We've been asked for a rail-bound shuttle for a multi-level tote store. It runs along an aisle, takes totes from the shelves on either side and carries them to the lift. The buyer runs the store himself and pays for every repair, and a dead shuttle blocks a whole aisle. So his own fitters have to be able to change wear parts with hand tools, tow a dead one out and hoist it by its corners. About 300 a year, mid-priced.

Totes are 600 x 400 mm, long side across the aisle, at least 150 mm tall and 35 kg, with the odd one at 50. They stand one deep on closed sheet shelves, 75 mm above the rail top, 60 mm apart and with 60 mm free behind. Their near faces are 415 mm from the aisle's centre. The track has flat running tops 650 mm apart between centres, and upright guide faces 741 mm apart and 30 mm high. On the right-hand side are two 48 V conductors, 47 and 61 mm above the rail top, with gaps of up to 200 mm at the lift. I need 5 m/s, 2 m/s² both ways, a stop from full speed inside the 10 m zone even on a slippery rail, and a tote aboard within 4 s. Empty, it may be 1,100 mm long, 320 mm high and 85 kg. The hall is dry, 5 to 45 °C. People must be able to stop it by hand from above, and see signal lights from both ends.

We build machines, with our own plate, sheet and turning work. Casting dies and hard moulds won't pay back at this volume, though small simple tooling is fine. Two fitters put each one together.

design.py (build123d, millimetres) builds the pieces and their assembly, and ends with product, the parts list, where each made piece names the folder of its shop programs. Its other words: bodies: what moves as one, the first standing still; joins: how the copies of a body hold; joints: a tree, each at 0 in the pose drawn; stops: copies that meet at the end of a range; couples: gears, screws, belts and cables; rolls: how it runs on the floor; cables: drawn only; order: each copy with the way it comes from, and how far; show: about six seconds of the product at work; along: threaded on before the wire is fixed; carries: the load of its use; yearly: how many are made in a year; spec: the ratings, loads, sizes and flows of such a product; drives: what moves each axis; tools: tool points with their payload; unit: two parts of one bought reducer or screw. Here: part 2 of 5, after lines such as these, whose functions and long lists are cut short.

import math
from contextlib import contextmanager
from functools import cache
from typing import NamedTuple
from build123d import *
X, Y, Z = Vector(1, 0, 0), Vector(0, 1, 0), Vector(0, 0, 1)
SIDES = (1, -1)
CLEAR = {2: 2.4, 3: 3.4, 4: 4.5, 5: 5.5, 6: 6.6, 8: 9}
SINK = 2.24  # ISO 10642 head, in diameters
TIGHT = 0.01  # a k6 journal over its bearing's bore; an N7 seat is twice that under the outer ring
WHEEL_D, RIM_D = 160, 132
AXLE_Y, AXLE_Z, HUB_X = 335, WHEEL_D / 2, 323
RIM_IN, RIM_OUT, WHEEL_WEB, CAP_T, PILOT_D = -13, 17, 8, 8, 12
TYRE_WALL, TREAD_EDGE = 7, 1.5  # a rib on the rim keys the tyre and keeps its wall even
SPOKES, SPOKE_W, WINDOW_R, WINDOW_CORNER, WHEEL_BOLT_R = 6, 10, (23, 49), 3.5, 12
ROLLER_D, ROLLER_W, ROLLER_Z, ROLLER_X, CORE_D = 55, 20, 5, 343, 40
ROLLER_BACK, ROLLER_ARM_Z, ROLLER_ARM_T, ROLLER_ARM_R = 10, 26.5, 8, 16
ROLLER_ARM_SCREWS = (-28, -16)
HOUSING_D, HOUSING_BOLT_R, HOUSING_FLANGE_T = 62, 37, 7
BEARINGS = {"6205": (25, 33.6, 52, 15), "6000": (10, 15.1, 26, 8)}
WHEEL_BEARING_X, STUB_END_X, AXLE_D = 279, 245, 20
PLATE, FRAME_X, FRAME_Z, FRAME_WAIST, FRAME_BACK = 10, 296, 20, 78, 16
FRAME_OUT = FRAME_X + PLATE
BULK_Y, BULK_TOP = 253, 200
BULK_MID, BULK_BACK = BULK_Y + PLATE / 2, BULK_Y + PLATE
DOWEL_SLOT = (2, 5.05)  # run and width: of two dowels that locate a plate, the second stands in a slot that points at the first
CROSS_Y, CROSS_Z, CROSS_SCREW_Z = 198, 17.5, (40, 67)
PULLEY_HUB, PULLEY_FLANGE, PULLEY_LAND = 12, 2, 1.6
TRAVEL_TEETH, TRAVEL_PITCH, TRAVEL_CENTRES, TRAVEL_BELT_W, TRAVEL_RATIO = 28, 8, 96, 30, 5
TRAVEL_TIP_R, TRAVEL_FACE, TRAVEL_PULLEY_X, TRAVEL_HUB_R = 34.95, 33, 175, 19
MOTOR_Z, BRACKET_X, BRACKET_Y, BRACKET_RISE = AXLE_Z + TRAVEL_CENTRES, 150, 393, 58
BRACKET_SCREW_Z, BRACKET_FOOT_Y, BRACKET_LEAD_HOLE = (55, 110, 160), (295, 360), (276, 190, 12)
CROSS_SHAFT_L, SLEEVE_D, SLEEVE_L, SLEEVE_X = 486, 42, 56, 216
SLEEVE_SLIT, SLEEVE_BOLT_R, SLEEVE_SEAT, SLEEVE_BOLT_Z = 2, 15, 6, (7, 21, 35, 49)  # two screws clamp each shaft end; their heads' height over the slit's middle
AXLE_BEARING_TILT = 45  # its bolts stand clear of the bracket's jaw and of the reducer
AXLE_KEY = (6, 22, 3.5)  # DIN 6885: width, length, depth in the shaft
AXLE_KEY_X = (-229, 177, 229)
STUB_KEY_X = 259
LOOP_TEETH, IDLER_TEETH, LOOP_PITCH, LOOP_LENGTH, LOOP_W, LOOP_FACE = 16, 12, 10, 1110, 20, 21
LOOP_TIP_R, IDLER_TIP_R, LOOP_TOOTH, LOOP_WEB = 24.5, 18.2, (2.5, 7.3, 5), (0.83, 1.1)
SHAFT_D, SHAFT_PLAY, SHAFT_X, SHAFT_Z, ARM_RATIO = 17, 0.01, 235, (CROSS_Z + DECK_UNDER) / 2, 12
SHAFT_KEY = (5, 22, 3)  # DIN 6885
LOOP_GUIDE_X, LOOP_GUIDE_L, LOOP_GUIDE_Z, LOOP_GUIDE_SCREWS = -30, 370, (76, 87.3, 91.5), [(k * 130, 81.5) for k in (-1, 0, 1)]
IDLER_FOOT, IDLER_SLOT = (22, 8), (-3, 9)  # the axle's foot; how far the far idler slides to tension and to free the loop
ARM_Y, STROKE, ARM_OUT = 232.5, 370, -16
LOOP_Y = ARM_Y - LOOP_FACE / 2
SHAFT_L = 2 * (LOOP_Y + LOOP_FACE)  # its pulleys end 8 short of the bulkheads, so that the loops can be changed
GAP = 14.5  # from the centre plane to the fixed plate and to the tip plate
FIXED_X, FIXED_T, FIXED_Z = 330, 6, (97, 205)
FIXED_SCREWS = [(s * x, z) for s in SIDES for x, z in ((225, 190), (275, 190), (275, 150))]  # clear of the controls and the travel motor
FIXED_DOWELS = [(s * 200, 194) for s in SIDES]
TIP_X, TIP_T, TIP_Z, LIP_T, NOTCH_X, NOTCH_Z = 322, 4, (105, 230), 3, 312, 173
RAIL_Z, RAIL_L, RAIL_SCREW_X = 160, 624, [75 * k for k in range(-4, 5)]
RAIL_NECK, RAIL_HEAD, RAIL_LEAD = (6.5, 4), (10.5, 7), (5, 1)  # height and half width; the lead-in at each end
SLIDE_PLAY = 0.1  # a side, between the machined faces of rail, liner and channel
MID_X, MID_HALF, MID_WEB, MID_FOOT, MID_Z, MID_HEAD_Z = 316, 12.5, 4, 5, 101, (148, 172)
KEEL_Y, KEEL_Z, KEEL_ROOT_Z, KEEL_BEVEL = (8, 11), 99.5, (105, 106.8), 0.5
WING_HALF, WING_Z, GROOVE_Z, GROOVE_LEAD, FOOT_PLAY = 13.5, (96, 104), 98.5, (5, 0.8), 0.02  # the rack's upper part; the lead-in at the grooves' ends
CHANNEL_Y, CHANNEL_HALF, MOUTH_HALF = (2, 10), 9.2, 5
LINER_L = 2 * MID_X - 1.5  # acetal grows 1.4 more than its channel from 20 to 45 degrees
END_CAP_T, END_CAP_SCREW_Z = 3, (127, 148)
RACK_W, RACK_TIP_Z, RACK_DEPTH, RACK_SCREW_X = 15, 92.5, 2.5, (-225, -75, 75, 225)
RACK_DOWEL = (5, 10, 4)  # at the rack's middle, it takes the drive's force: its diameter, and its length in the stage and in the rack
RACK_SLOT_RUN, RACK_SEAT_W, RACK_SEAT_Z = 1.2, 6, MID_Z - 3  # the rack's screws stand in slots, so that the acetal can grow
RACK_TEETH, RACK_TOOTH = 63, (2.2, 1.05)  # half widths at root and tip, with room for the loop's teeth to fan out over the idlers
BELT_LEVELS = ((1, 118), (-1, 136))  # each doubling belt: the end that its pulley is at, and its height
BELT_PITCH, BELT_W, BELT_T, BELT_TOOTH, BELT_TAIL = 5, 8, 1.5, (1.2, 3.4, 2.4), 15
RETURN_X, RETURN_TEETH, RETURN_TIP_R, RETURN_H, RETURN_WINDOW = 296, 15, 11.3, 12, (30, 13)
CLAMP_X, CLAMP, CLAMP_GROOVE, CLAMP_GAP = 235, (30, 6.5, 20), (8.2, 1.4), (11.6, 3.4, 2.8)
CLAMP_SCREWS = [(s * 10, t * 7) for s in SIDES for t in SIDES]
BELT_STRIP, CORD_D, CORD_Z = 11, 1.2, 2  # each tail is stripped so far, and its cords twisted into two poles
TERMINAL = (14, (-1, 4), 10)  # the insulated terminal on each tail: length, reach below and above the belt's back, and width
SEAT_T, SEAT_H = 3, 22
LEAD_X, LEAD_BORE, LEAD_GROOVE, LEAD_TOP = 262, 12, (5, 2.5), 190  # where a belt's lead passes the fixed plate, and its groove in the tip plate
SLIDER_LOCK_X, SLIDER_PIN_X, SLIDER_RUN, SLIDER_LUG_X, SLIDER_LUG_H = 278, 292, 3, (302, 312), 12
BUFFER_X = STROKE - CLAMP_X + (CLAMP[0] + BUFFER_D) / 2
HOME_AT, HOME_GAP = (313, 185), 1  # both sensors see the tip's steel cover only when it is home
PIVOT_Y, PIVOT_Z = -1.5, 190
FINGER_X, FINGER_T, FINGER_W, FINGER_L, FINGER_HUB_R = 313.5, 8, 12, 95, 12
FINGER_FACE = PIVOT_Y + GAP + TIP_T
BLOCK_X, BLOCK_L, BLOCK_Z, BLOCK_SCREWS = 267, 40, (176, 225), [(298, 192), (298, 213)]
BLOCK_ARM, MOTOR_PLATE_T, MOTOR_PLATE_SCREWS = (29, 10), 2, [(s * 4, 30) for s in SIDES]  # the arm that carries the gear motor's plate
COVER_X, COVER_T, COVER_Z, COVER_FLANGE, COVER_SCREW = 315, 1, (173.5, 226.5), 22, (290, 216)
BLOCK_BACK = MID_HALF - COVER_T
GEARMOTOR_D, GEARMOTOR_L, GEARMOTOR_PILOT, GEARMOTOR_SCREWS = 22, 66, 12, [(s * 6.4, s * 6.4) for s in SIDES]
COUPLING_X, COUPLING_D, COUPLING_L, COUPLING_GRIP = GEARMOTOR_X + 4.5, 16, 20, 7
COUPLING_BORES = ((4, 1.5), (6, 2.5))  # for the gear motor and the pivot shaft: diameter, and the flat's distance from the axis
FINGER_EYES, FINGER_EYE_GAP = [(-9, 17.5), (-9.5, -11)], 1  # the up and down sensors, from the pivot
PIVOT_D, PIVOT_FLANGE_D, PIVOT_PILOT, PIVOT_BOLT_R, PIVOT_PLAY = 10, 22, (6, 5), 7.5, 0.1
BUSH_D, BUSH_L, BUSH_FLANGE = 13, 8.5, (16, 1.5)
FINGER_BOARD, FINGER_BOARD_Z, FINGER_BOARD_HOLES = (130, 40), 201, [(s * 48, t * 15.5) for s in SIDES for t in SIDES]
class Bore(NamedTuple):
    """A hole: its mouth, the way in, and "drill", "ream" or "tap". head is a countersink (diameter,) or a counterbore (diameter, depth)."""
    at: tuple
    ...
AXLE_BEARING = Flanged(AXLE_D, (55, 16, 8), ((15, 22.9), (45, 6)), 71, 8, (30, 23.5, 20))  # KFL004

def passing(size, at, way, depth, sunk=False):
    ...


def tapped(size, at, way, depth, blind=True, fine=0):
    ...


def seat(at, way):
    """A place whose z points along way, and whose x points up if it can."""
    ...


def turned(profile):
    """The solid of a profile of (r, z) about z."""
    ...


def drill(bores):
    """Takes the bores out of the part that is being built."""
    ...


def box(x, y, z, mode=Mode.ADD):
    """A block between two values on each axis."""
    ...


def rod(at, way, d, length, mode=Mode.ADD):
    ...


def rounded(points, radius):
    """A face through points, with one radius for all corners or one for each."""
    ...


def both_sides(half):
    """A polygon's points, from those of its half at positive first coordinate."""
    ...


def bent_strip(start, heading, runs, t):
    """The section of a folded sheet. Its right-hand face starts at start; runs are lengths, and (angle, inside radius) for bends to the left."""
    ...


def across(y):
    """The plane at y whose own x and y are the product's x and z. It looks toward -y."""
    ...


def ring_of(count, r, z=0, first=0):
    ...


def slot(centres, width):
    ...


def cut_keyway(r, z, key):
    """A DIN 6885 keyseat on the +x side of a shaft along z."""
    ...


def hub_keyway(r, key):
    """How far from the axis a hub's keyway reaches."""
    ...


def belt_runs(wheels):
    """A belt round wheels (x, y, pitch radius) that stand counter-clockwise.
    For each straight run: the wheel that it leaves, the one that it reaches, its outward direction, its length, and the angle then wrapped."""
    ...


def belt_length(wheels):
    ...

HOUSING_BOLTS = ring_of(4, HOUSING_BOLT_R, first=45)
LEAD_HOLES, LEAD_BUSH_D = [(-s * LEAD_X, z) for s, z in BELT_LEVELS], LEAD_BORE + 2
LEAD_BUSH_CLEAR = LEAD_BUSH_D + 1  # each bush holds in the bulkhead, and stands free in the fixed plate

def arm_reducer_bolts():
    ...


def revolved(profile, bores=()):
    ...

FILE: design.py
RIM_R_OUT, PILOT_R = RIM_D / 2, PILOT_D / 2
WHEEL_RIM = [(RIM_R_OUT, RIM_IN), (RIM_R_OUT, RIM_IN + TYRE_WALL), (WHEEL_D / 2 - TYRE_WALL, RIM_IN + TYRE_WALL),
             (WHEEL_D / 2 - TYRE_WALL, RIM_OUT - TYRE_WALL), (RIM_R_OUT, RIM_OUT - TYRE_WALL), (RIM_R_OUT, RIM_OUT)]
WHEEL_DISH = [(61.5, RIM_OUT), (60, RIM_OUT - 2), (57, RIM_OUT - 3), (51, WHEEL_WEB), (PILOT_R + 0.5, WHEEL_WEB), (PILOT_R, WHEEL_WEB - 0.5)]
WHEEL_RECESS = [(60.5, RIM_IN), (60, RIM_IN + 0.5), (60, -3), (57, 0), (PILOT_R + 0.5, 0), (PILOT_R, 0.5)]
WHEEL_BOLTS = ring_of(6, WHEEL_BOLT_R)
WHEEL_BORES = [passing(5, (x, y, WHEEL_WEB), -Z, WHEEL_WEB) for x, y, _ in WHEEL_BOLTS]


def wheel_window():
    with BuildSketch() as window:
        Circle(WINDOW_R[1])
        Circle(WINDOW_R[0], mode=Mode.SUBTRACT)
        for s in SIDES:
            with Locations(Rot(0, 0, 180 / SPOKES * (1 - s))), Locations((0, s * (SPOKE_W / 2 + RIM_D / 2))):
                Rectangle(2 * RIM_D, RIM_D, mode=Mode.INTERSECT)
        fillet(window.vertices(), WINDOW_CORNER)
    return window.face()


def make_wheel():
    window = wheel_window()
    with BuildPart() as part:
        add(revolved([*WHEEL_RIM, *WHEEL_DISH, *WHEEL_RECESS[::-1]], WHEEL_BORES))
        with BuildSketch(), PolarLocations(0, SPOKES):
            add(window)
        extrude(amount=WHEEL_WEB, mode=Mode.SUBTRACT)
    return part.part


def tread(rim, d):
    """Polyurethane of 95 Shore A, on a rim whose profile rises."""
    with BuildPart() as part:
        with BuildSketch(Plane.XZ):
            add(rounded([*rim, (d / 2, rim[-1][1]), (d / 2, rim[0][1])], [0] * len(rim) + [TREAD_EDGE] * 2))
        revolve(axis=Axis.Z)
    return part.part


def make_tyre():
    return tread(WHEEL_RIM, WHEEL_D)


CAP_OUTSIDE = [(17.5, CAP_T), (18, CAP_T - 0.5), (18, 5), (20, 5), (21, 4), (21, 0)]
CAP_BORES = [Bore((x, y, CAP_T), -Z, CLEAR[5], CAP_T, head=(9, 5)) for x, y, _ in WHEEL_BOLTS]


def make_hub_cap():
    return revolved([*CAP_OUTSIDE, (PILOT_R, 0), (PILOT_R, CAP_T)], CAP_BORES)


# Each wheel runs on a cartridge of two 6205 bearings
WHEEL_SEAT = (WHEEL_BEARING_X - HUB_X, WHEEL_BEARING_X - HUB_X + 2 * BEARINGS["6205"][3])
STUB_END, STUB_FLANGE_R, STUB_GROOVE = STUB_END_X - HUB_X, 22, (11.95, WHEEL_SEAT[0] - 1.3, WHEEL_SEAT[0])  # DIN 471 groove: r, from, to
STUB_JOURNAL_R, HOUSING_SEAT_R = (BEARINGS["6205"][0] + TIGHT) / 2, BEARINGS["6205"][2] / 2 - TIGHT
STUB_TAIL = [(9.2, STUB_END), (9.99, STUB_END + 0.8), (9.99, WHEEL_SEAT[0] - 4), (12, WHEEL_SEAT[0] - 4), (STUB_JOURNAL_R, WHEEL_SEAT[0] - 3.5),
             (STUB_JOURNAL_R, WHEEL_SEAT[1]), (16, WHEEL_SEAT[1]), (16, -10), (STUB_FLANGE_R - 0.5, -10), (STUB_FLANGE_R, -9.5), (STUB_FLANGE_R, 0)]
STUB_NOSE = [(PILOT_R - 0.8, 15), (PILOT_R - 0.02, 14.2), (PILOT_R - 0.02, 0), (STUB_FLANGE_R, 0)]
STUB_BORES = [tapped(5, at, -Z, 10.5) for at in WHEEL_BOLTS]


def grooved(groove, outward=False):
    r, z0, z1 = groove
    far = r + (-3 if outward else 3)
    add(turned([(r, z0), (far, z0), (far, z1), (r, z1)]), mode=Mode.SUBTRACT)


def make_stub_axle():
    with BuildPart() as part:
        add(revolved([(0, STUB_END), *STUB_TAIL, *STUB_NOSE[-2::-1], (0, STUB_NOSE[0][1])], STUB_BORES))
        grooved(STUB_GROOVE)
        cut_keyway(AXLE_D / 2, STUB_KEY_X - HUB_X, AXLE_KEY)
    return part.part


HOUSING_SEAT = tuple(z + HUB_X - FRAME_OUT for z in WHEEL_SEAT)
HOUSING_END, HOUSING_FLANGE_R, HOUSING_GROOVE = HOUSING_SEAT[0] - 6, 43, (27.5, HOUSING_SEAT[0] - 2.15, HOUSING_SEAT[0])  # DIN 472 groove
HOUSING_OUTSIDE = [(30.2, HOUSING_END), (HOUSING_D / 2 - 0.02, HOUSING_END + 0.8), (HOUSING_D / 2 - 0.02, 0), (HOUSING_FLANGE_R - 0.5, 0), (HOUSING_FLANGE_R, 0.5), (HOUSING_FLANGE_R, HOUSING_FLANGE_T)]
HOUSING_INSIDE = [(26.8, HOUSING_END), (HOUSING_SEAT_R, HOUSING_END + 1.4), (HOUSING_SEAT_R, HOUSING_SEAT[1]), (23, HOUSING_SEAT[1]), (23, HOUSING_FLANGE_T)]
HOUSING_BORES = [passing(6, (x, y, HOUSING_FLANGE_T), -Z, HOUSING_FLANGE_T) for x, y, _ in HOUSING_BOLTS]


def make_bearing_housing():
    with BuildPart() as part:
        add(revolved([*HOUSING_OUTSIDE, *HOUSING_INSIDE[::-1]], HOUSING_BORES))
        grooved(HOUSING_GROOVE, True)
    return part.part


def keyed_shaft(d, length, key, places):
    """A length of bright or ground bar with chamfered ends."""
    with BuildPart() as part:
        Cylinder(d / 2, length)
        chamfer(part.edges().filter_by(GeomType.CIRCLE), 0.8)
        for z in places:
            cut_keyway(d / 2, z, key)
    return part.part


def make_cross_shaft():
    """Bright bar to h9, which the bearing unit's locked ring takes at 600 rpm."""
    return keyed_shaft(AXLE_D, CROSS_SHAFT_L, AXLE_KEY, AXLE_KEY_X)


def hub_bore(d, z0, z1):
    """A bore for a keyed shaft, with a lead-in at each end, from z0 to z1."""
    way = math.copysign(0.5, z1 - z0)
    return [(d / 2 + 0.51, z0), (d / 2 + 0.01, z0 + way), (d / 2 + 0.01, z1 - way), (d / 2 + 0.51, z1)]


def keyed_hub(profile, d, key, bores):
    zs = [z for _, z in profile]
    with BuildPart() as part:
        add(revolved(profile, bores))
        box((0, hub_keyway(d / 2, key)), (-key[0] / 2, key[0] / 2), (min(zs), max(zs)), Mode.SUBTRACT)
    return part.part


SLEEVE_OUTSIDE = [(SLEEVE_D / 2 - 0.5, SLEEVE_L), (SLEEVE_D / 2, SLEEVE_L - 0.5), (SLEEVE_D / 2, 0)]
SLEEVE_SPOT_D = 9
SLEEVE_BORES = [passing(5, (-SLEEVE_BOLT_R, SLEEVE_SEAT, z), -Y, SLEEVE_SEAT) for z in SLEEVE_BOLT_Z]
SLEEVE_THREADS = [tapped(5, (-SLEEVE_BOLT_R, 0, z), -Y, SLEEVE_D / 2 - 3, False) for z in SLEEVE_BOLT_Z]


def sleeve_seats():
    """In (x, z): a notch for each screw's head, open to the outside."""
    return [Pos(-SLEEVE_BOLT_R - SLEEVE_SPOT_D / 2, z) * slot(SLEEVE_SPOT_D, SLEEVE_SPOT_D) for z in SLEEVE_BOLT_Z]


def make_sleeve():
    """A rigid coupling, slit opposite its keyway. The screws draw it shut on both shaft ends, so that nothing works loose as the axle bends."""
    seats = sleeve_seats()
    with BuildPart() as part:
        add(keyed_hub([*SLEEVE_OUTSIDE, *hub_bore(AXLE_D, 0, SLEEVE_L)], AXLE_D, AXLE_KEY, SLEEVE_BORES + SLEEVE_THREADS))
        for notch in seats:
            extrude(across(SLEEVE_SEAT) * notch, SLEEVE_D / 2, dir=Y, mode=Mode.SUBTRACT)
        box((-SLEEVE_D, 0), (-SLEEVE_SLIT / 2, SLEEVE_SLIT / 2), (0, SLEEVE_L), Mode.SUBTRACT)
    return part.part


def tooth_gap(tip_r, depth, root, flank, corner):
    """One groove of a timing pulley, on the +x side: its depth, its half width at the root, the flanks' angle and the root radius."""
    mouth = root + (depth + 7) * math.tan(math.radians(flank))
    return rounded([(tip_r - depth, -root), (tip_r + 7, -mouth), (tip_r + 7, mouth), (tip_r - depth, root)], (corner, 0, 0, corner))


def cut_teeth(gap, count, face):
    add([Rot(0, 0, k * 360 / count) * Solid.extrude(gap, Z * face) for k in range(count)], mode=Mode.SUBTRACT)


class Pulley(NamedTuple):
    """A made timing pulley. z = 0 is the inner face of its own flange, with the hub below; the second flange is a ring that is screwed on top."""
    teeth: int
    gap: tuple  # as for tooth_gap
    face: float
    land_r: float  # of the relief on each side of the teeth
    flange_r: float
    hub_r: float
    bore: float
    key: tuple
    set_screw: int
    ring_bore: float
    ring_bolt_r: float

    @property
    def hub(self):
        return [(self.hub_r - 0.5, -PULLEY_HUB), (self.hub_r, 0.5 - PULLEY_HUB), (self.hub_r, -PULLEY_FLANGE), (self.flange_r, -PULLEY_FLANGE), (self.flange_r, 0)]

    @property
    def rim(self):
        tip, top = self.gap[0], self.face - PULLEY_LAND
        return [(self.land_r, self.face), (self.land_r, top), (tip - 0.5, top), (tip, top - 0.5), (tip, 0), (self.flange_r, 0)]

    @property
    def relief(self):
        return self.land_r, 0, PULLEY_LAND

    @property
    def set_screw_bore(self):
        return tapped(self.set_screw, (self.hub_r, 0, -(PULLEY_HUB + PULLEY_FLANGE) / 2), -X, self.hub_r - self.bore / 2 - 1, False)

    @property
    def ring_bolts(self):
        return [(x, y) for x, y, _ in ring_of(3, self.ring_bolt_r, first=60)]

    @property
    def ring_threads(self):
        return [tapped(3, (x, y, self.face), -Z, 8) for x, y in self.ring_bolts]

    @property
    def ring_holes(self):
        return [passing(3, (x, y, PULLEY_FLANGE), -Z, PULLEY_FLANGE, True) for x, y in self.ring_bolts]


def timing_pulley(p):
    gap, (r, z0, z1) = Pos(0, 0, PULLEY_LAND) * tooth_gap(*p.gap), p.relief
    with BuildPart() as part:
        add(keyed_hub([*p.hub, *p.rim[-2::-1], *hub_bore(p.bore, p.face, -PULLEY_HUB)], p.bore, p.key, [p.set_screw_bore, *p.ring_threads]))
        add(turned([(r, z0), (p.flange_r, z0), (p.flange_r, z1), (r, z1)]), mode=Mode.SUBTRACT)
        cut_teeth(gap, p.teeth, p.face)
    return part.part


def flange_ring(p):
    return revolved([(p.ring_bore / 2, 0), (p.flange_r, 0), (p.flange_r, PULLEY_FLANGE), (p.ring_bore / 2, PULLEY_FLANGE)], p.ring_holes)


TRAVEL_PULLEY = Pulley(TRAVEL_TEETH, (TRAVEL_TIP_R, 3.4, 2.4, 6, 2.55), TRAVEL_FACE, 30.5, 39, TRAVEL_HUB_R, AXLE_D, AXLE_KEY, 6, SLEEVE_D + 1, 26)


def make_travel_pulley():
    return timing_pulley(TRAVEL_PULLEY)


def make_travel_flange():
    return flange_ring(TRAVEL_PULLEY)


TENSION = 4
AXLE_BEARING_PLACE = seat((0, -AXLE_Y, AXLE_Z), -X) * Rot(0, 0, AXLE_BEARING_TILT)  # on the bracket's face toward the motor
BRACKET_BORES = [*(tapped(6, (PLATE / 2, -BULK_BACK, z), -Y, 12) for z in BRACKET_SCREW_Z), *(tapped(5, (PLATE / 2, -y, FRAME_Z), Z, 12) for y in BRACKET_FOOT_Y),
                 *(tapped(AXLE_BEARING.screw, tuple((AXLE_BEARING_PLACE * Pos(at)).position), X, PLATE, False) for at in AXLE_BEARING.bolts)]


def bracket_outline():
    """In (y, z). The motor slides up to tension the belt; the cross shaft comes in through the open jaw."""
    top = MOTOR_Z + BRACKET_RISE
    points = [(-BULK_BACK, FRAME_Z), (-BULK_BACK, BULK_TOP + 4), (20 - AXLE_Y, top), (-20 - AXLE_Y, top), (-BRACKET_Y, MOTOR_Z + 20), (-BRACKET_Y, FRAME_Z)]
    with BuildSketch() as outline:
        add(rounded(points, (1, 3, 6, 6, 6, 3)))
        with Locations((-BRACKET_Y, AXLE_Z)):
            SlotCenterToCenter(2 * (BRACKET_Y - AXLE_Y), 30, mode=Mode.SUBTRACT)
        with Locations((-AXLE_Y, MOTOR_Z)):
            SlotCenterToCenter(TENSION, TRAVEL_SERVO.pilot + 0.4, rotation=90, mode=Mode.SUBTRACT)
        with Locations((-BRACKET_LEAD_HOLE[0], BRACKET_LEAD_HOLE[1])):
            Circle(BRACKET_LEAD_HOLE[2] / 2, mode=Mode.SUBTRACT)
    return outline.face()


def bracket_slots():
    """They stand above, beside and between the pulleys, where a straight driver passes the taut belt."""
    return [Pos(u - AXLE_Y, MOTOR_Z + v) * Rot(0, 0, 90) * slot(TENSION, CLEAR[6]) for u, v, _ in ring_of(4, TRAVEL_SERVO.bolts / 2)]


def make_motor_bracket():
    slots = bracket_slots()
    with BuildPart() as part:
        with BuildSketch(Plane.YZ):
            add(bracket_outline())
            add(slots, mode=Mode.SUBTRACT)
        extrude(amount=PLATE)
        drill(BRACKET_BORES)
    return part.part


ROLLER_ROOT = FRAME_OUT - ROLLER_X
ROLLER_ARM_BORES = [*(tapped(5, (ROLLER_ROOT, y, ROLLER_ARM_T / 2), X, 12) for y in ROLLER_ARM_SCREWS), Bore((0, 0, ROLLER_ARM_T), -Z, 8.1, ROLLER_ARM_T)]


def roller_arm_outline():
    r = ROLLER_ARM_R
    with BuildSketch() as outline:
        add(rounded([(r, 0), (-r, 0), (-r, -10), (ROLLER_ROOT, -10), (ROLLER_ROOT, -34), (2, -34), (r, -8)], (0, 0, 4, 0, 0, 6, 20)))
        Circle(r)
    return outline.face()


def make_roller_arm():
    with BuildPart() as part:
        extrude(roller_arm_outline(), ROLLER_ARM_T, dir=Z)
        drill(ROLLER_ARM_BORES)
    return part.part


ROLLER_SEAT = (ROLLER_Z + 2, ROLLER_Z + 2 + 2 * BEARINGS["6000"][3])
PIN_TOP, PIN_END, PIN_GROOVE = 42.5, ROLLER_Z - 1.5, (4.8, ROLLER_SEAT[0] - 1.3, ROLLER_SEAT[0])
PIN_R = (BEARINGS["6000"][0] + TIGHT) / 2
PIN_JOURNAL = [(4.5, PIN_END), (PIN_R, PIN_END + 0.5), (PIN_R, ROLLER_SEAT[1]), (7, ROLLER_SEAT[1]), (7, ROLLER_ARM_Z)]
PIN_STUD = [(3.2, PIN_TOP), (4, PIN_TOP - 0.8), (4, ROLLER_ARM_Z), (7, ROLLER_ARM_Z)]
PIN_THREAD_Z = ROLLER_ARM_Z + 4
PIN_SOCKET = (5, 5)  # flats and depth, for the ISO 2936 hexagon key that holds the pin while its nut is turned
PIN_PILOT = Bore((0, 0, PIN_END), Z, 5.1, 6.5, blind=True)

def make_roller_pin():
    with BuildPart() as part:
        add(revolved([(0, PIN_END), *PIN_JOURNAL, *PIN_STUD[-2::-1], (0, PIN_TOP)]))
        grooved(PIN_GROOVE)
        drill([PIN_PILOT])
        with BuildSketch(Plane.XY.offset(PIN_END)):
            RegularPolygon(PIN_SOCKET[0] / 2, 6, major_radius=False)
        extrude(amount=PIN_SOCKET[1], mode=Mode.SUBTRACT)
    return part.part


CORE_SEAT_R = (BEARINGS["6000"][2] - 0.014) / 2  # M7 for two 6000 bearings whose outer rings turn
CORE_INSIDE = [(13.6, ROLLER_Z), (CORE_SEAT_R, ROLLER_Z + 1), (CORE_SEAT_R, ROLLER_SEAT[1]), (11, ROLLER_SEAT[1]), (11, ROLLER_Z + ROLLER_W)]


def make_roller_core():
    return revolved([(CORE_D / 2, ROLLER_Z + ROLLER_W), (CORE_D / 2, ROLLER_Z), *CORE_INSIDE])


def make_roller_tread():
    return tread([(CORE_D / 2, ROLLER_Z), (CORE_D / 2, ROLLER_Z + ROLLER_W)], ROLLER_D)


# ---------------------------------------------------------------- arm drive

ARM_REDUCER_HALF = 32
ARM_MOTOR_Y = CROSS_Y - ARM_REDUCER_HALF
SHAFT_KEY_Y = (-LOOP_Y, ARM_MOTOR_Y, LOOP_Y)


def make_arm_shaft():
    """Ground to h6: it slides through the reducer and the bearing unit."""
    return keyed_shaft(SHAFT_D - SHAFT_PLAY, SHAFT_L, SHAFT_KEY, SHAFT_KEY_Y)


LOOP_GAP = (2.7, 2.7, 25, 1.55)
LOOP_PULLEY = Pulley(LOOP_TEETH, (LOOP_TIP_R, *LOOP_GAP), LOOP_FACE, 21, 28, 16, SHAFT_D, SHAFT_KEY, 5, SHAFT_D + 1, 15)


def make_loop_pulley():
    return timing_pulley(LOOP_PULLEY)


def make_loop_flange():
    return flange_ring(LOOP_PULLEY)


# Each idler's axle is bolted to the bulkhead. A jack screw through the side frame draws the far one along its slot, to 400 N a strand
IDLER_SEAT = tuple(BULK_Y - ARM_Y + k * BEARINGS["6000"][3] for k in (-1, 1))
IDLER_AXLE_L, IDLER_STUD_L, IDLER_GROOVE = IDLER_SEAT[1] + 3, 21, (4.8, IDLER_SEAT[1], IDLER_SEAT[1] + 1.3)
IDLER_JOURNAL = [(4.5, IDLER_AXLE_L), (4.995, IDLER_AXLE_L - 0.5), (4.995, IDLER_SEAT[0]), (7, IDLER_SEAT[0]), (7, IDLER_FOOT[1]), (IDLER_FOOT[0] / 2, IDLER_FOOT[1])]
IDLER_STUD = [(3.2, -IDLER_STUD_L), (4, 0.8 - IDLER_STUD_L), (4, 0), (IDLER_FOOT[0] / 2, 0)]
IDLER_JACK_BORE = tapped(4, (-IDLER_FOOT[0] / 2, 0, IDLER_FOOT[1] / 2), X, IDLER_FOOT[0], False)


def make_idler_axle():
    with BuildPart() as part:
        add(revolved([(0, IDLER_AXLE_L), *IDLER_JOURNAL, *IDLER_STUD[::-1], (0, -IDLER_STUD_L)], [IDLER_JACK_BORE]))
        grooved(IDLER_GROOVE)
    return part.part


LOOP_GUIDE_Y, LOOP_TRACK = (-12.5, BULK_Y - ARM_Y), LOOP_W / 2 + 0.3
LOOP_GUIDE_BORES = [tapped(5, (x, LOOP_GUIDE_Y[1], z), -Y, 17) for x, z in LOOP_GUIDE_SCREWS]


def make_loop_guide():
    """It backs the loop's upper run, so that the teeth can't leave the rack."""
    with BuildPart() as part:
        box((-LOOP_GUIDE_L / 2, LOOP_GUIDE_L / 2), LOOP_GUIDE_Y, LOOP_GUIDE_Z[::2])
        box((-LOOP_GUIDE_L, LOOP_GUIDE_L), (-LOOP_TRACK, LOOP_TRACK), LOOP_GUIDE_Z[1:], Mode.SUBTRACT)
        drill(LOOP_GUIDE_BORES)
    return part.part


# ---------------------------------------------------------------- telescopic arms

ARM_CLAMP_SCREWS = [(-s * CLAMP_X + u, z + v) for s, z in BELT_LEVELS for u, v in CLAMP_SCREWS]
FIXED_BACK, TIP_FACE = GAP + FIXED_T, -GAP - TIP_T
FIXED_BORES = [
    *(passing(4, (x, FIXED_BACK, RAIL_Z), -Y, FIXED_T, True) for x in RAIL_SCREW_X),
    *(tapped(5, (-s * SLIDER_LOCK_X, FIXED_BACK, z), -Y, FIXED_T, False) for s, z in BELT_LEVELS),
    *(Bore((-s * SLIDER_PIN_X, FIXED_BACK, z), -Y, 5, FIXED_T, "ream") for s, z in BELT_LEVELS),
    *(tapped(4, (x, FIXED_BACK, z), -Y, FIXED_T, False) for x, z in FIXED_SCREWS),
    *(Bore((x, FIXED_BACK, z), -Y, 5, FIXED_T, "ream") for x, z in FIXED_DOWELS),
    *(tapped(5, (s * HOME_AT[0], FIXED_BACK, HOME_AT[1]), -Y, FIXED_T, False, fine=0.5) for s in SIDES),
    *(Bore((x, FIXED_BACK, z), -Y, LEAD_BUSH_CLEAR, FIXED_T) for x, z in LEAD_HOLES),
]


def extruded(section, length):
    """A length of profile along x; the section is drawn in (y, z)."""
    return extrude(Plane.YZ * section, length / 2, both=True)


def keel(side, spare):
    """In (y, z), from the inner face of the fixed plate (side 1) or the tip plate (-1) and back to it, upward. spare is left on its two running faces."""
    (inner, outer), (under, top), bevel = (KEEL_Y[0] - spare, KEEL_Y[1] + spare), KEEL_ROOT_Z, KEEL_BEVEL + spare
    points = [(GAP, under), (outer, under), (outer, KEEL_Z + bevel), (outer - bevel, KEEL_Z), (inner + bevel, KEEL_Z), (inner, KEEL_Z + bevel), (inner, top), (GAP, top)]
    return [(side * y, z) for y, z in points]


def fixed_section(spare=0):
    low, high = FIXED_Z
    return rounded([(GAP, high), (FIXED_BACK, high), (FIXED_BACK, low), (GAP, low), *keel(1, spare)], (1, 1, 1, 1))


def make_fixed_plate():
    with BuildPart() as part:
        extruded(fixed_section(), 2 * FIXED_X)
        drill(FIXED_BORES)
    return part.part


def tee(y0, neck, head, play):
    """A rail's section with play all round, from its foot at y0 toward +y."""
    half = [(y0, neck[1] + play), (y0 + neck[0] - play, neck[1] + play), (y0 + neck[0] - play, head[1] + play), (y0 + head[0] + play, head[1] + play)]
    return [*((y, -z) for y, z in half), *half[::-1]]


RAIL_BORES = [tapped(4, (x, 0, 0), Y, RAIL_HEAD[0], False) for x in RAIL_SCREW_X]


def rail_head_outline():
    """In (x, z)."""
    end, half = RAIL_L / 2, RAIL_HEAD[1]
    return rounded(both_sides([(end - RAIL_LEAD[0], -half), (end, RAIL_LEAD[1] - half), (end, half - RAIL_LEAD[1]), (end - RAIL_LEAD[0], half)]), 0)


def make_rail():
    with BuildPart() as part:
        box((-RAIL_L / 2, RAIL_L / 2), (0, RAIL_NECK[0]), (-RAIL_NECK[1], RAIL_NECK[1]))
        extrude(across(RAIL_HEAD[0]) * rail_head_outline(), RAIL_HEAD[0] - RAIL_NECK[0])
        drill(RAIL_BORES)
    return part.part


LINER_Y, LINER_HALF = (SLIDE_PLAY - CHANNEL_Y[1], -SLIDE_PLAY - CHANNEL_Y[0]), CHANNEL_HALF - SLIDE_PLAY


def liner_section():
    """For the channel toward the tip plate; z = 0 at the rail's centre."""
    (front, back), half = LINER_Y, LINER_HALF
    slot = tee(-GAP, RAIL_NECK, RAIL_HEAD, SLIDE_PLAY)
    return [(front, slot[0][1]), *slot[1:-1], (front, slot[-1][1]), (front, half), (back, half), (back, -half), (front, -half)]


def make_liner():
    with BuildPart() as part:
        extruded(rounded(liner_section(), 0), LINER_L)
    return part.part


def head_side(channel, half, mouth):
    """The +y side of the middle stage's head, upward."""
    low = [(MID_HALF, -mouth), (channel[1], -mouth), (channel[1], -half), (channel[0], -half)]
    return [(MID_WEB, MID_HEAD_Z[0]), (MID_HALF, MID_HEAD_Z[0]), *((y, RAIL_Z + z) for y, z in low), *((y, RAIL_Z - z) for y, z in low[::-1]), (MID_HALF, MID_HEAD_Z[1])]


def middle_section(spare=0):
    """spare is left on the channels' faces, and on the foot's sides, which locate the rack."""
    head = head_side((CHANNEL_Y[0] + spare, CHANNEL_Y[1] - spare), CHANNEL_HALF - spare, MOUTH_HALF)
    return rounded(both_sides([(MID_FOOT + spare, MID_Z), (MID_FOOT + spare, MID_Z + 4), (MID_WEB, MID_Z + 4), *head]), 0)


RETURN_PIN_L = {1: 28, -1: 45}  # both pins stand on the rack, which keeps them in
MID_BORES = [
    *(Bore((s * RETURN_X, 0, MID_Z), Z, 5, RETURN_PIN_L[s] + 0.5, "ream", True) for s in SIDES),
    *(Bore((s * BUFFER_X, -MID_WEB, z), Y, 5, 2 * MID_WEB, "ream") for s, z in BELT_LEVELS),
    *(tapped(3, (s * MID_X, 0, z), X * -s, 7.5) for s in SIDES for z in END_CAP_SCREW_Z),
    *(tapped(3, (x, 0, MID_Z), Z, 10) for x in RACK_SCREW_X),
    Bore((0, 0, MID_Z), Z, *RACK_DOWEL[:2], "ream", True),
]


def return_windows():
    w, h = RETURN_WINDOW
    return [Pos(s * RETURN_X, z) * rounded(both_sides([(w / 2, -h / 2), (w / 2, h / 2)]), 1.6) for s, z in BELT_LEVELS]


def make_middle_stage():
    with BuildPart() as part:
        extruded(middle_section(), 2 * MID_X)
        for window in return_windows():
            extrude(across(0) * window, MID_WEB, both=True, mode=Mode.SUBTRACT)
        drill(MID_BORES)
    return part.part


def end_cap_outline():
    """In (y, z). It keeps the liners in."""
    side = head_side((GAP - RAIL_HEAD[0] - 0.5, GAP - RAIL_NECK[0] + 0.5), RAIL_HEAD[1] + 0.5, RAIL_NECK[1] + 0.5)
    with BuildSketch() as outline:
        add(rounded(both_sides([(MID_WEB, END_CAP_SCREW_Z[0] - 5), *side]), 0))
        with Locations(*((0, z) for z in END_CAP_SCREW_Z)):
            Circle(CLEAR[3] / 2, mode=Mode.SUBTRACT)
    return outline.face()


def make_end_cap():
    with BuildPart() as part:
        extrude(Plane.YZ * end_cap_outline(), END_CAP_T, dir=X)
    return part.part


RACK_ROOT_Z = RACK_TIP_Z + RACK_DEPTH
RACK_FIRST = (LOOP_PITCH / 2 - ARM_OUT) % LOOP_PITCH - RACK_TEETH // 2 * LOOP_PITCH
RACK_HOLE_DEPTH = RACK_DOWEL[2] + 0.5


def rack_outline():
    """In (x, z): AT10 teeth that stand between those of the loop, 0.5 clear of their roots."""
    root, tip = RACK_TOOTH
    teeth = [(RACK_FIRST + k * LOOP_PITCH + u, z) for k in range(RACK_TEETH) for u, z in ((-root, RACK_ROOT_Z), (-tip, RACK_TIP_Z), (tip, RACK_TIP_Z), (root, RACK_ROOT_Z))]
    return rounded([(-MID_X, MID_Z), (-MID_X, RACK_ROOT_Z), *teeth, (MID_X, RACK_ROOT_Z), (MID_X, MID_Z)], 0)


def keel_groove(side):
    """In (x, y), flared at both ends."""
    (run, flare), near, far = GROOVE_LEAD, KEEL_Y[0] - SLIDE_PLAY, KEEL_Y[1] + SLIDE_PLAY
    return rounded(both_sides([(x, side * y) for x, y in ((MID_X - run, near), (MID_X, near - flare), (MID_X, far + flare), (MID_X - run, far))]), 0)


def rack_slots(width):
    """In (x, y), for the screws' shanks or heads."""
    return [Pos(x, 0) * slot(RACK_SLOT_RUN, width) for x in RACK_SCREW_X]


def make_rack():
    """Its wings carry the grooves for both keels, and the middle stage's foot stands in the groove between them."""
    slots, seats = rack_slots(CLEAR[3]), rack_slots(RACK_SEAT_W)
    with BuildPart() as part:
        extrude(across(0) * rack_outline(), RACK_W / 2, both=True)
        box((-MID_X, MID_X), (-WING_HALF, WING_HALF), WING_Z)
        box((-MID_X, MID_X), (-MID_FOOT - FOOT_PLAY, MID_FOOT + FOOT_PLAY), (MID_Z, WING_Z[1]), Mode.SUBTRACT)
        for side in SIDES:
            extrude(Plane.XY.offset(GROOVE_Z) * keel_groove(side), WING_Z[1] - GROOVE_Z, mode=Mode.SUBTRACT)
        rod((0, 0, MID_Z), -Z, RACK_DOWEL[0], RACK_HOLE_DEPTH, Mode.SUBTRACT)
        for openings, top in ((slots, MID_Z), (seats, RACK_SEAT_Z)):
            with BuildSketch(Plane.XY.offset(RACK_TIP_Z)):
                add(openings)
            extrude(amount=top - RACK_TIP_Z, mode=Mode.SUBTRACT)
    return part.part


CLAMP_BORES = [tapped(3, (x, 0, z), Y, CLAMP[1], False) for x, z in CLAMP_SCREWS]
CLAMP_TEETH_X = [(k + 0.5) * BELT_PITCH - CLAMP[0] / 2 for k in range(CLAMP[0] // BELT_PITCH)]


def clamp_gaps():
    """In (x, z): a pocket for each of the belt's teeth."""
    return [Pos(x, 0) * Rot(0, 0, 90) * slot(CLAMP_GAP[0] - CLAMP_GAP[1], CLAMP_GAP[1]) for x in CLAMP_TEETH_X]


def make_belt_clamp():
    """y = 0 lies on the seat or slider. It holds six of the belt's teeth, and its end is the stroke's stop."""
    gaps = clamp_gaps()
    with BuildPart() as part:
        box((-CLAMP[0] / 2, CLAMP[0] / 2), (0, CLAMP[1]), (-CLAMP[2] / 2, CLAMP[2] / 2))
        box((-CLAMP[0], CLAMP[0]), (0, CLAMP_GROOVE[1]), (-CLAMP_GROOVE[0] / 2, CLAMP_GROOVE[0] / 2), Mode.SUBTRACT)
        for gap in gaps:
            extrude(across(0) * gap, CLAMP_GAP[2], dir=Y, mode=Mode.SUBTRACT)
        drill(CLAMP_BORES)
    return part.part


def seat_outline():
    with BuildSketch() as outline:
        RectangleRounded(CLAMP[0], SEAT_H, 1)
        with Locations(*CLAMP_SCREWS):
            Circle(CLEAR[3] / 2, mode=Mode.SUBTRACT)
    return outline.face()


def make_belt_seat():
    """y = 0 lies on the tip plate, and the belt's back on its other face."""
    outline = seat_outline()
    with BuildPart() as part:
        extrude(across(SEAT_T) * outline, SEAT_T)
    return part.part


SLIDER_X, SLIDER_LUG = (-CLAMP[0] / 2, SLIDER_LUG_X[1] - CLAMP_X), tuple(x - CLAMP_X for x in SLIDER_LUG_X)
SLIDER_TOP, SLIDER_JACK_Y = SEAT_T + CLAMP[1], SEAT_T + CLAMP[1] / 2
TERMINAL_X = CLAMP[0] / 2 + BELT_TAIL - BELT_STRIP
SLIDER_BORES = [*(passing(3, (x, 0, z), Y, SEAT_T, True) for x, z in CLAMP_SCREWS), tapped(4, (SLIDER_LUG[1], SLIDER_JACK_Y, 0), -X, SLIDER_LUG[1] - SLIDER_LUG[0], False)]


def slider_slot():
    """In (x, z), for the lock screw and the pin, which keep the slider level."""
    return Pos((SLIDER_LOCK_X + SLIDER_PIN_X) / 2 - CLAMP_X, 0) * slot(SLIDER_PIN_X - SLIDER_LOCK_X + 2 * SLIDER_RUN, DOWEL_SLOT[1])


def slider_window():
    """In (x, z), for the belt's terminal and its lead."""
    return Pos(TERMINAL_X + TERMINAL[0] / 2, 0) * rounded(both_sides([(TERMINAL[0] / 2 + 1, t * (TERMINAL[2] / 2 + 1)) for t in (-1, 1)]), 1.6)


def make_belt_slider():
    """y = 0 lies on the fixed plate, and x = 0 under its clamp. The set screw in its lug pushes on a pin of the plate and draws the belt to 120 N;
    both screws are reached from the bay when the arm is run out."""
    openings = (slider_slot(), slider_window())
    with BuildPart() as part:
        box(SLIDER_X, (0, SEAT_T), (-SEAT_H / 2, SEAT_H / 2))
        box(SLIDER_LUG, (0, SLIDER_TOP), (-SLIDER_LUG_H / 2, SLIDER_LUG_H / 2))
        for opening in openings:
            extrude(across(SEAT_T) * opening, SEAT_T, mode=Mode.SUBTRACT)
        drill(SLIDER_BORES)
    return part.part


TIP_SCREWS = [*((x, RAIL_Z) for x in RAIL_SCREW_X), *((s * x, z) for s in SIDES for x, z in BLOCK_SCREWS)]
TIP_BORES = [*(passing(4, (x, TIP_FACE, z), Y, TIP_T, True) for x, z in TIP_SCREWS), *(passing(3, (x, TIP_FACE, z), Y, TIP_T, True) for x, z in ARM_CLAMP_SCREWS)]
NOTCH_DEPTH, NOTCH_R = FINGER_W + 0.2, 1.6


def tip_section(spare=0):
    under = TIP_Z[1] - LIP_T
    return rounded([(-GAP, under), (MID_HALF, under), (MID_HALF, TIP_Z[1]), (TIP_FACE, TIP_Z[1]), (TIP_FACE, TIP_Z[0]), *keel(-1, spare)[1:]], (1, 0, 0, 4))


def tip_notches():
    """In (x, z). A lowered finger lies on the notch's floor; a raised one stands against the lip."""
    return [rounded([(s * NOTCH_X, NOTCH_Z), (s * (TIP_X + 8), NOTCH_Z), (s * (TIP_X + 8), TIP_Z[1] + 8), (s * NOTCH_X, TIP_Z[1] + 8)], (NOTCH_R, 0, 0, 0)) for s in SIDES]


def make_tip_stage():
    """Each belt's lead rises in a groove of the inner face, in which it is potted flush."""
    grooves = [Pos(x, (z + LEAD_TOP) / 2) * Rot(0, 0, 90) * slot(LEAD_TOP - z, LEAD_GROOVE[0]) for x, z in LEAD_HOLES]
    with BuildPart() as part:
        extruded(tip_section(), 2 * TIP_X)
        for groove in grooves:
            extrude(across(-GAP) * groove, LEAD_GROOVE[1], mode=Mode.SUBTRACT)
        for notch in tip_notches():
            extrude(across(TIP_FACE) * notch, NOTCH_DEPTH, dir=Y, mode=Mode.SUBTRACT)
        drill(TIP_BORES)
    return part.part


COVER_FLANGE_X, COVER_STEP_Z = BLOCK_X + BLOCK_L, COVER_Z[0] + 2 * COVER_T + 1.5
COVER_HOLES = [*((s * COVER_SCREW[0], COVER_SCREW[1], CLEAR[3]) for s in SIDES), *((x, FINGER_BOARD_Z + z, 4.2) for x, z in FINGER_BOARD_HOLES)]


def make_tip_cover():
    flange = bent_strip((MID_HALF - COVER_FLANGE, COVER_Z[0]), 0, [COVER_FLANGE - 2 * COVER_T, (90, COVER_T), 1.5], COVER_T)
    with BuildPart() as part:
        box((-COVER_X, COVER_X), (BLOCK_BACK, MID_HALF), (COVER_STEP_Z, COVER_Z[1]))
        extruded(flange, 2 * COVER_FLANGE_X)
        drill([Bore((x, MID_HALF, z), -Y, d, COVER_T) for x, z, d in COVER_HOLES])
    return part.part


def block_outline(s):
    """In (x, z). x = 0 is the inner bush's face; the finger is at the end toward s."""
    (low, high), under = BLOCK_Z, BLOCK_Z[1] - BLOCK_ARM[1]
    points = [(0, low), (BLOCK_L, low), (BLOCK_L, high), (-BLOCK_ARM[0], high), (-BLOCK_ARM[0], under), (0, under)]
    return rounded([(s * x, z) for x, z in points], (0, 0, 0, 0, 0, 5.2))


def block_bores(s):
    far = s * BLOCK_L
    return [Bore((far, PIVOT_Y, PIVOT_Z), X * -s, BUSH_D, BLOCK_L, "ream"),
            *(Bore((far, PIVOT_Y + u, PIVOT_Z + v), X * -s, 4.1, BLOCK_L) for u, v in FINGER_EYES),
            *(tapped(3, (-s * BLOCK_ARM[0], PIVOT_Y + u, PIVOT_Z + v), X * s, 8) for u, v in MOTOR_PLATE_SCREWS),
            *(tapped(4, (s * (x - BLOCK_X), -GAP, h), Y, 10, h > PIVOT_Z + BUSH_D) for x, h in BLOCK_SCREWS),
            tapped(3, (s * (COVER_SCREW[0] - BLOCK_X), BLOCK_BACK, COVER_SCREW[1]), -Y, 9)]


def pivot_block(s):
    with BuildPart() as part:
        extrude(across(BLOCK_BACK) * block_outline(s), BLOCK_BACK + GAP)
        drill(block_bores(s))
    return part.part


def make_right_pivot_block():
    return pivot_block(1)


def make_left_pivot_block():
    return pivot_block(-1)


def motor_plate_outline():
    """In (y, z) about the pivot."""
    with BuildSketch() as outline:
        Circle(GEARMOTOR_D / 2 + 1)
        add(rounded(both_sides([(7.5, 0), (7.5, BLOCK_Z[1] - PIVOT_Z)]), (0, 2, 2, 0)))
        Circle(GEARMOTOR_PILOT / 2 + 0.1, mode=Mode.SUBTRACT)
        for size, points in ((2, GEARMOTOR_SCREWS), (3, MOTOR_PLATE_SCREWS)):
            with Locations(*points):
                Circle(CLEAR[size] / 2, mode=Mode.SUBTRACT)
    return outline.face()


def make_gearmotor_plate():
    outline = motor_plate_outline()
    with BuildPart() as part:
        extrude(Plane.YZ * outline, MOTOR_PLATE_T, dir=X)
    return part.part


# The pivot shaft's z is the tip stage's x
PIVOT_END, PIVOT_STUB_END = COUPLING_X + COUPLING_L - COUPLING_GRIP, COUPLING_X + COUPLING_L + 1
PIVOT_SHOULDER, PIVOT_CLIP = BLOCK_X + BLOCK_L + BUSH_FLANGE[1] + PIVOT_PLAY, BLOCK_X - BUSH_FLANGE[1] - PIVOT_PLAY - 1
PIVOT_R, PIVOT_STUB_R, PIVOT_PILOT_R = PIVOT_D / 2 - 0.01, COUPLING_BORES[1][0] / 2 - 0.01, PIVOT_PILOT[0] / 2 - 0.02
PIVOT_GROOVE = (4.8, PIVOT_CLIP, PIVOT_CLIP + 1.3)
PIVOT_JOURNAL = [(PIVOT_STUB_R - 0.4, PIVOT_END), (PIVOT_STUB_R, PIVOT_END + 0.4), (PIVOT_STUB_R, PIVOT_STUB_END), (PIVOT_R - 0.5, PIVOT_STUB_END), (PIVOT_R, PIVOT_STUB_END + 0.5),
                 (PIVOT_R, PIVOT_SHOULDER), (PIVOT_FLANGE_D / 2, PIVOT_SHOULDER)]
PIVOT_NOSE = [(PIVOT_PILOT_R - 0.5, FINGER_X + PIVOT_PILOT[1]), (PIVOT_PILOT_R, FINGER_X + PIVOT_PILOT[1] - 0.5), (PIVOT_PILOT_R, FINGER_X), (PIVOT_FLANGE_D / 2, FINGER_X)]
PIVOT_BOLTS = [(u, v) for u, v, _ in ring_of(3, PIVOT_BOLT_R)]
PIVOT_SHAFT_BORES = [tapped(3, (u, v, FINGER_X), -Z, FINGER_X - PIVOT_SHOULDER, False) for u, v in PIVOT_BOLTS]


def make_pivot_shaft():
    """The finger is screwed to its flange; the coupling's set screw stands on the stub's flat."""
    with BuildPart() as part:
        add(revolved([(0, PIVOT_END), *PIVOT_JOURNAL, *PIVOT_NOSE[::-1], (0, PIVOT_NOSE[0][1])], PIVOT_SHAFT_BORES))
        grooved(PIVOT_GROOVE)
        box((COUPLING_BORES[1][1], PIVOT_R), (-PIVOT_R, PIVOT_R), (PIVOT_END, PIVOT_END + COUPLING_GRIP), Mode.SUBTRACT)
    return part.part


# Both faces are countersunk, since one finger serves either end
FINGER_BORES = [Bore((0, 0, 0), X, PIVOT_PILOT[0], FINGER_T, "ream"),
                *(passing(3, (x, u, v), way, depth, True) for x, way, depth in ((0, X, FINGER_T), (FINGER_T, -X, 2)) for u, v in PIVOT_BOLTS)]


def finger_outline():
    """In (y, z) about the pivot. The steel bar covers one sensor when it is up, and the other when it is down."""
    back = FINGER_W - FINGER_FACE
    with BuildSketch() as outline:
        add(rounded([(-FINGER_FACE, 0), (-8.5, -8.4), (0, 0), (0, 11), (back, 16), (back, FINGER_L), (-FINGER_FACE, FINGER_L)], (4, 0, 0, 0, 6, 2, 2)))
        Circle(FINGER_HUB_R)
    return outline.face()


def make_finger():
    with BuildPart() as part:
        extrude(Plane.YZ * finger_outline(), FINGER_T, dir=X)
        drill(FINGER_BORES)
    return part.part


# ---------------------------------------------------------------- bought parts, by their outsides

def socket(z, d):
    with BuildSketch(Plane.XY.offset(z)) as hexagon:
        RegularPolygon(0.3 * d, 6, major_radius=False)
    extrude(hexagon.sketch, -0.4 * d, mode=Mode.SUBTRACT)


@cache
def make_screw(name):
    """By its standard name, as "ISO4762 M5x20"."""
    norm, size = name.split(" M")
    d, length = map(float, size.split("x"))
    r, cap = d / 2, {2: 1.9, 3: 2.75, 4: 3.5, 5: 4.25, 6: 5, 8: 6.5}[d]
    head = {"ISO4762": [(r, 0), (cap, 0), (cap, 0.9 * d), (cap - 0.08 * d, d)],
            "ISO7380": [(r, 0), (0.95 * d, 0), (0.95 * d, 0.08 * d), (0.8 * d, 0.32 * d), (0.4 * d, 0.55 * d)],
            "ISO10642": [(r, r - SINK * r), (SINK * r, 0)], "ISO4026": [(r, 0)]}[norm]
    with BuildPart() as part:
        add(turned([(0, -length), (0.78 * r, -length), (r, 0.12 * d - length), *head, (0, head[-1][1])]))
        socket(head[-1][1], d)
    return part.part


def tube(bore, d, length, z=0):
    return revolved([(bore / 2, z), (d / 2, z), (d / 2, z + length), (bore / 2, z + length)])


def make_ring(number, outer):
    bore, split_at, d, width = BEARINGS[number]
    return tube(split_at + 0.1, d, width) if outer else tube(bore, split_at, width)


def make_dowel(length):
    return revolved([(0, 0), (2, 0), (2.5, 0.5), (2.5, length - 0.5), (2, length), (0, length)])


def make_nut(d, flats, height):
    with BuildPart() as part:
        with BuildSketch():
            RegularPolygon(flats / 2, 6, major_radius=False)
            Circle(d / 2, mode=Mode.SUBTRACT)
        extrude(amount=height)
    return part.part


def make_post(d, length, stud):
    """A hexagon spacer with a stud below z = 0 and a tapped top."""
    with BuildPart() as part:
        with BuildSketch():
            RegularPolygon({3: 2.75, 4: 3.5}[d], 6, major_radius=False)
        extrude(amount=length)
        rod((0, 0, 0), -Z, d, stud)
        rod((0, 0, length), -Z, d, min(length - 1, 10), Mode.SUBTRACT)
    return part.part


def make_circlip(bore, d, t):
    with BuildPart() as part:
        add(tube(bore, d, t))
        box((0, d), (-0.06 * d, 0.06 * d), (0, t), Mode.SUBTRACT)
    return part.part


def make_key(key):
    """Along z, on its keyseat's floor at x = 0."""
    with BuildPart() as part:
        with BuildSketch(Plane((0, 0, 0), x_dir=Z, z_dir=X)):
            SlotOverall(key[1] - 0.1, key[0] - 0.02)
        extrude(amount=key[0])
    return part.part


def make_belt(wheels, pitch, width, tooth, web, outside=False):
    """An endless belt with a tooth where it leaves the first wheel. tooth: height, root and tip; web: inside and outside the pitch line."""
    runs, length = belt_runs(wheels), belt_length(wheels)

    def on(wheel, way, out):
        return Vector(wheel[:2]) + Vector(math.cos(way), math.sin(way)) * (wheel[2] + out)

    def along(s, out):
        s %= length
        for a, b, way, run, wrap in runs:
            if s <= run:
                return on(a, way, out) + (on(b, way, out) - on(a, way, out)) * (s / run)
            if s <= run + wrap * b[2] + 1e-6:
                return on(b, way + (s - run) / b[2], out)
            s -= run + wrap * b[2]

    def toothed(base, rise):
        shape = ((-tooth[1] / 2, base), (-tooth[2] / 2, base + rise), (tooth[2] / 2, base + rise), (tooth[1] / 2, base))
        return Wire.make_polygon([along(k * pitch + s, out) for k in range(round(length / pitch)) for s, out in shape])

    def smooth(out):
        return Wire([edge for a, b, way, _, wrap in runs for edge in (
            Edge.make_line(on(a, way, out), on(b, way, out)), Edge.make_three_point_arc(*(on(b, way + wrap * k / 2, out) for k in range(3))))])

    with BuildPart() as part:
        extrude(Face(toothed(web[1], tooth[0]) if outside else smooth(web[1]), [toothed(-web[0], -tooth[0])]), width / 2, both=True)
    return part.part


def tail_cords(mode):
    for s in SIDES:
        rod((TERMINAL_X, BELT_T / 2, s * CORD_Z), X, CORD_D, BELT_STRIP, mode)


def make_belt_end():
    """The clamped end of a doubling belt, with its stripped tail."""
    height, root, tip = BELT_TOOTH
    teeth = [(x + u, BELT_T + v) for x in CLAMP_TEETH_X for u, v in ((-root / 2, 0), (-tip / 2, height), (tip / 2, height), (root / 2, 0))]
    start, end = -CLAMP[0] / 2, TERMINAL_X
    with BuildPart() as part:
        extrude(rounded([(start, 0), (start, BELT_T), *teeth, (end, BELT_T), (end, 0)], 0), BELT_W / 2, both=True)
        tail_cords(Mode.ADD)
    return part.part


def make_belt_terminal():
    """Two crimp barrels in one insulator, with a lead that ends in a keyed two-pole plug."""
    length, y, width = TERMINAL
    with BuildPart() as part:
        box((TERMINAL_X, TERMINAL_X + length), y, (-width / 2, width / 2))
        tail_cords(Mode.SUBTRACT)
    return part.part


def timing_idler(teeth, gap, face, flange_r, inside):
    """A stock idler with two flanges; z = 0 in the middle of its teeth, and inside is its bore's profile, downward."""
    half, top, groove = face / 2, inside[0][1], Pos(0, 0, -face / 2) * tooth_gap(*gap)
    with BuildPart() as part:
        add(revolved([*inside, (gap[0], -top), (gap[0], top)]))
        cut_teeth(groove, teeth, face)
        add([tube(2 * gap[0] - 2, 2 * flange_r, top - half, z) for z in (half, -top)])
    return part.part


def make_loop_idler():
    top, shoulder = LOOP_FACE / 2 + 1, -BEARINGS["6000"][3]
    return timing_idler(IDLER_TEETH, (IDLER_TIP_R, *LOOP_GAP), LOOP_FACE, 21, [(CORE_SEAT_R, top), (CORE_SEAT_R, shoulder), (11, shoulder), (11, -top)])


RETURN_BORE = 8
RETURN_BUSH_BORE = 5.04  # the bush is sized with a mandrel after it is pressed in, so that it runs free on its m6 dowel


def make_return_pulley():
    return timing_idler(RETURN_TEETH, (RETURN_TIP_R, 1.2, 1.35, 25, 0), BELT_W + 1, RETURN_TIP_R + 2, [(RETURN_BORE / 2, t * RETURN_H / 2) for t in SIDES])


class Servo(NamedTuple):
    """A servo motor behind its reducer, along -z. z = 0 is the travel reducer's mounting face, and the arm reducer's hollow shaft."""
    flange: float
    pilot: float
    bolts: float
    screw: int
    shaft: float
    pinion: float  # where the rotor's shaft ends in the reducer
    reducer: float
    motor: float
    plugs: tuple  # places along the motor


TRAVEL_SERVO, TRAVEL_REACH = Servo(80, 60, 90, 6, AXLE_D, 31, 100, 185, (40, 115, 165)), 50
ARM_SERVO = Servo(60, 40, 70, 5, 14, 12.7, 75, 110, (46, 76))
PLUG_H = 10


def square(side, corner, z, length, turn=0):
    half = side / 2
    outline = rounded(both_sides([(half - corner, -half), (half, corner - half), (half, half - corner), (half - corner, half)]), 0)
    extrude(Pos(0, 0, z) * Rot(0, 0, turn) * outline, -length)


def make_travel_reducer():
    s = TRAVEL_SERVO
    with BuildPart() as part:
        square(s.flange, 3, 0, 12, 45)
        rod((0, 0, 3), -Z, s.pilot, 3)
        rod((0, 0, 0), -Z, s.flange - 2, s.reducer)
        square(s.flange, 6, 22 - s.reducer, 22)
        rod((0, 0, 3), -Z, s.shaft + 10.1, 25, Mode.SUBTRACT)
        rod((0, 0, -22), -Z, 0.75 * s.flange, 30.2, Mode.SUBTRACT)
        rod((0, 0, 0), -Z, s.shaft + 0.1, s.reducer, Mode.SUBTRACT)
        for at in ring_of(4, s.bolts / 2):
            rod(at, -Z, s.screw, 12, Mode.SUBTRACT)
    return part.part

TRAVEL_KEY_Z = AXLE_KEY_X[1] - BRACKET_X


def make_travel_output():
    """The reducer's planet carrier with its shaft."""
    r, carrier = TRAVEL_SERVO.shaft / 2, 0.36 * TRAVEL_SERVO.flange
    with BuildPart() as part:
        add(turned([(0, TRAVEL_REACH), (r - 0.8, TRAVEL_REACH), (r, TRAVEL_REACH - 0.8), (r, 3), (r + 5, 3), (r + 5, -22.1),
                    (carrier, -22.1), (carrier, -52.1), (r + 0.5, -52.1), (r + 0.5, -30), (0, -30)]))
        cut_keyway(r, TRAVEL_KEY_Z, AXLE_KEY)
    return part.part


HOLLOW_SHAFT_D, BEVEL_WHEEL = 25, (26, 7.2, 18)  # the wheel's radius and its two faces


def make_arm_reducer():
    """Its hollow shaft runs along y, and the face toward +y is the mounting face."""
    s, half, (r, y0, y1) = ARM_SERVO, ARM_SERVO.flange / 2, BEVEL_WHEEL
    with BuildPart() as part:
        box((-half, half), (-ARM_REDUCER_HALF, ARM_REDUCER_HALF), (-half, half))
        square(s.flange, 6, -half, s.reducer - half)
        rod((0, ARM_REDUCER_HALF, 0), Y, s.pilot, 3)
        rod((0, -ARM_REDUCER_HALF, 0), Y, HOLLOW_SHAFT_D + 0.1, 2 * ARM_REDUCER_HALF + 3, Mode.SUBTRACT)
        rod((0, y0 - 0.1, 0), Y, 2 * r + 1, y1 - y0 + 0.2, Mode.SUBTRACT)
        rod((0, 0, 0), -Z, s.shaft + 0.1, s.reducer, Mode.SUBTRACT)
        for u, v in arm_reducer_bolts():
            rod((u, ARM_REDUCER_HALF, v), -Y, s.screw, 12, Mode.SUBTRACT)
    return part.part


def make_arm_output():
    """The keyed hollow shaft with its bevel wheel."""
    neck, end, (r, z0, z1) = HOLLOW_SHAFT_D / 2, ARM_REDUCER_HALF + 2, BEVEL_WHEEL
    return keyed_hub([(neck, end), (neck, z1), (r, z1), (r, z0), (neck, z0), (neck, -end), *hub_bore(SHAFT_D, -end, end)], SHAFT_D, SHAFT_KEY, ())


def make_flanged_housing(f):
    """With its outer ring."""
    (d, depth, flange), ring, (root, tip) = f.housing, f.ring[0], f.ears
    with BuildPart() as part:
        with BuildSketch():
            add(rounded(both_sides([(root[0], -root[1]), (tip[0], -tip[1]), tip, root]), (0, 5, 5, 0, 0, 5, 5, 0)))
        extrude(amount=flange)
        rod((0, 0, 0), Z, d, depth)
        drill([Bore((0, 0, 0), Z, ring + 0.1, depth), *(passing(f.screw, (*at, 0), Z, flange) for at in f.bolts)])
        add(tube(ring, ring + 4.1, 6.2, flange - 3.1), mode=Mode.SUBTRACT)
    return part.part


def make_flanged_insert(f):
    """The extended inner ring, with its race."""
    r, end, screw_z, race = f.ring[0] / 2, *f.ring[1:], f.housing[2]
    return revolved([(r, end), (r, race + 3), (r + 2, race + 3), (r + 2, race - 3), (r, race - 3), (r, 1), *hub_bore(f.bore, 1, end)], [Bore((0, r, screw_z), -Y, 4, r - f.bore / 2 + 1)])


def make_motor(s):
    """The stator with its end shields, brake and encoder cap; the plugs stand on the -y side."""
    with BuildPart() as part:
        square(s.flange, 6, -s.reducer, 10)
        square(s.flange, 0.16 * s.flange, -s.reducer, 0.82 * s.motor)
        rod((0, 0, -s.reducer), -Z, s.flange - 6, s.motor)
        for z in s.plugs:
            rod((0, 0, -s.reducer - z), -Y, 16, s.flange / 2 + PLUG_H)
        rod((0, 0, -s.reducer), -Z, s.shaft + 0.1, s.motor - 12, Mode.SUBTRACT)
        rod((0, 0, -s.reducer - 14), -Z, 0.55 * s.flange, 0.45 * s.motor + 0.2, Mode.SUBTRACT)
    return part.part
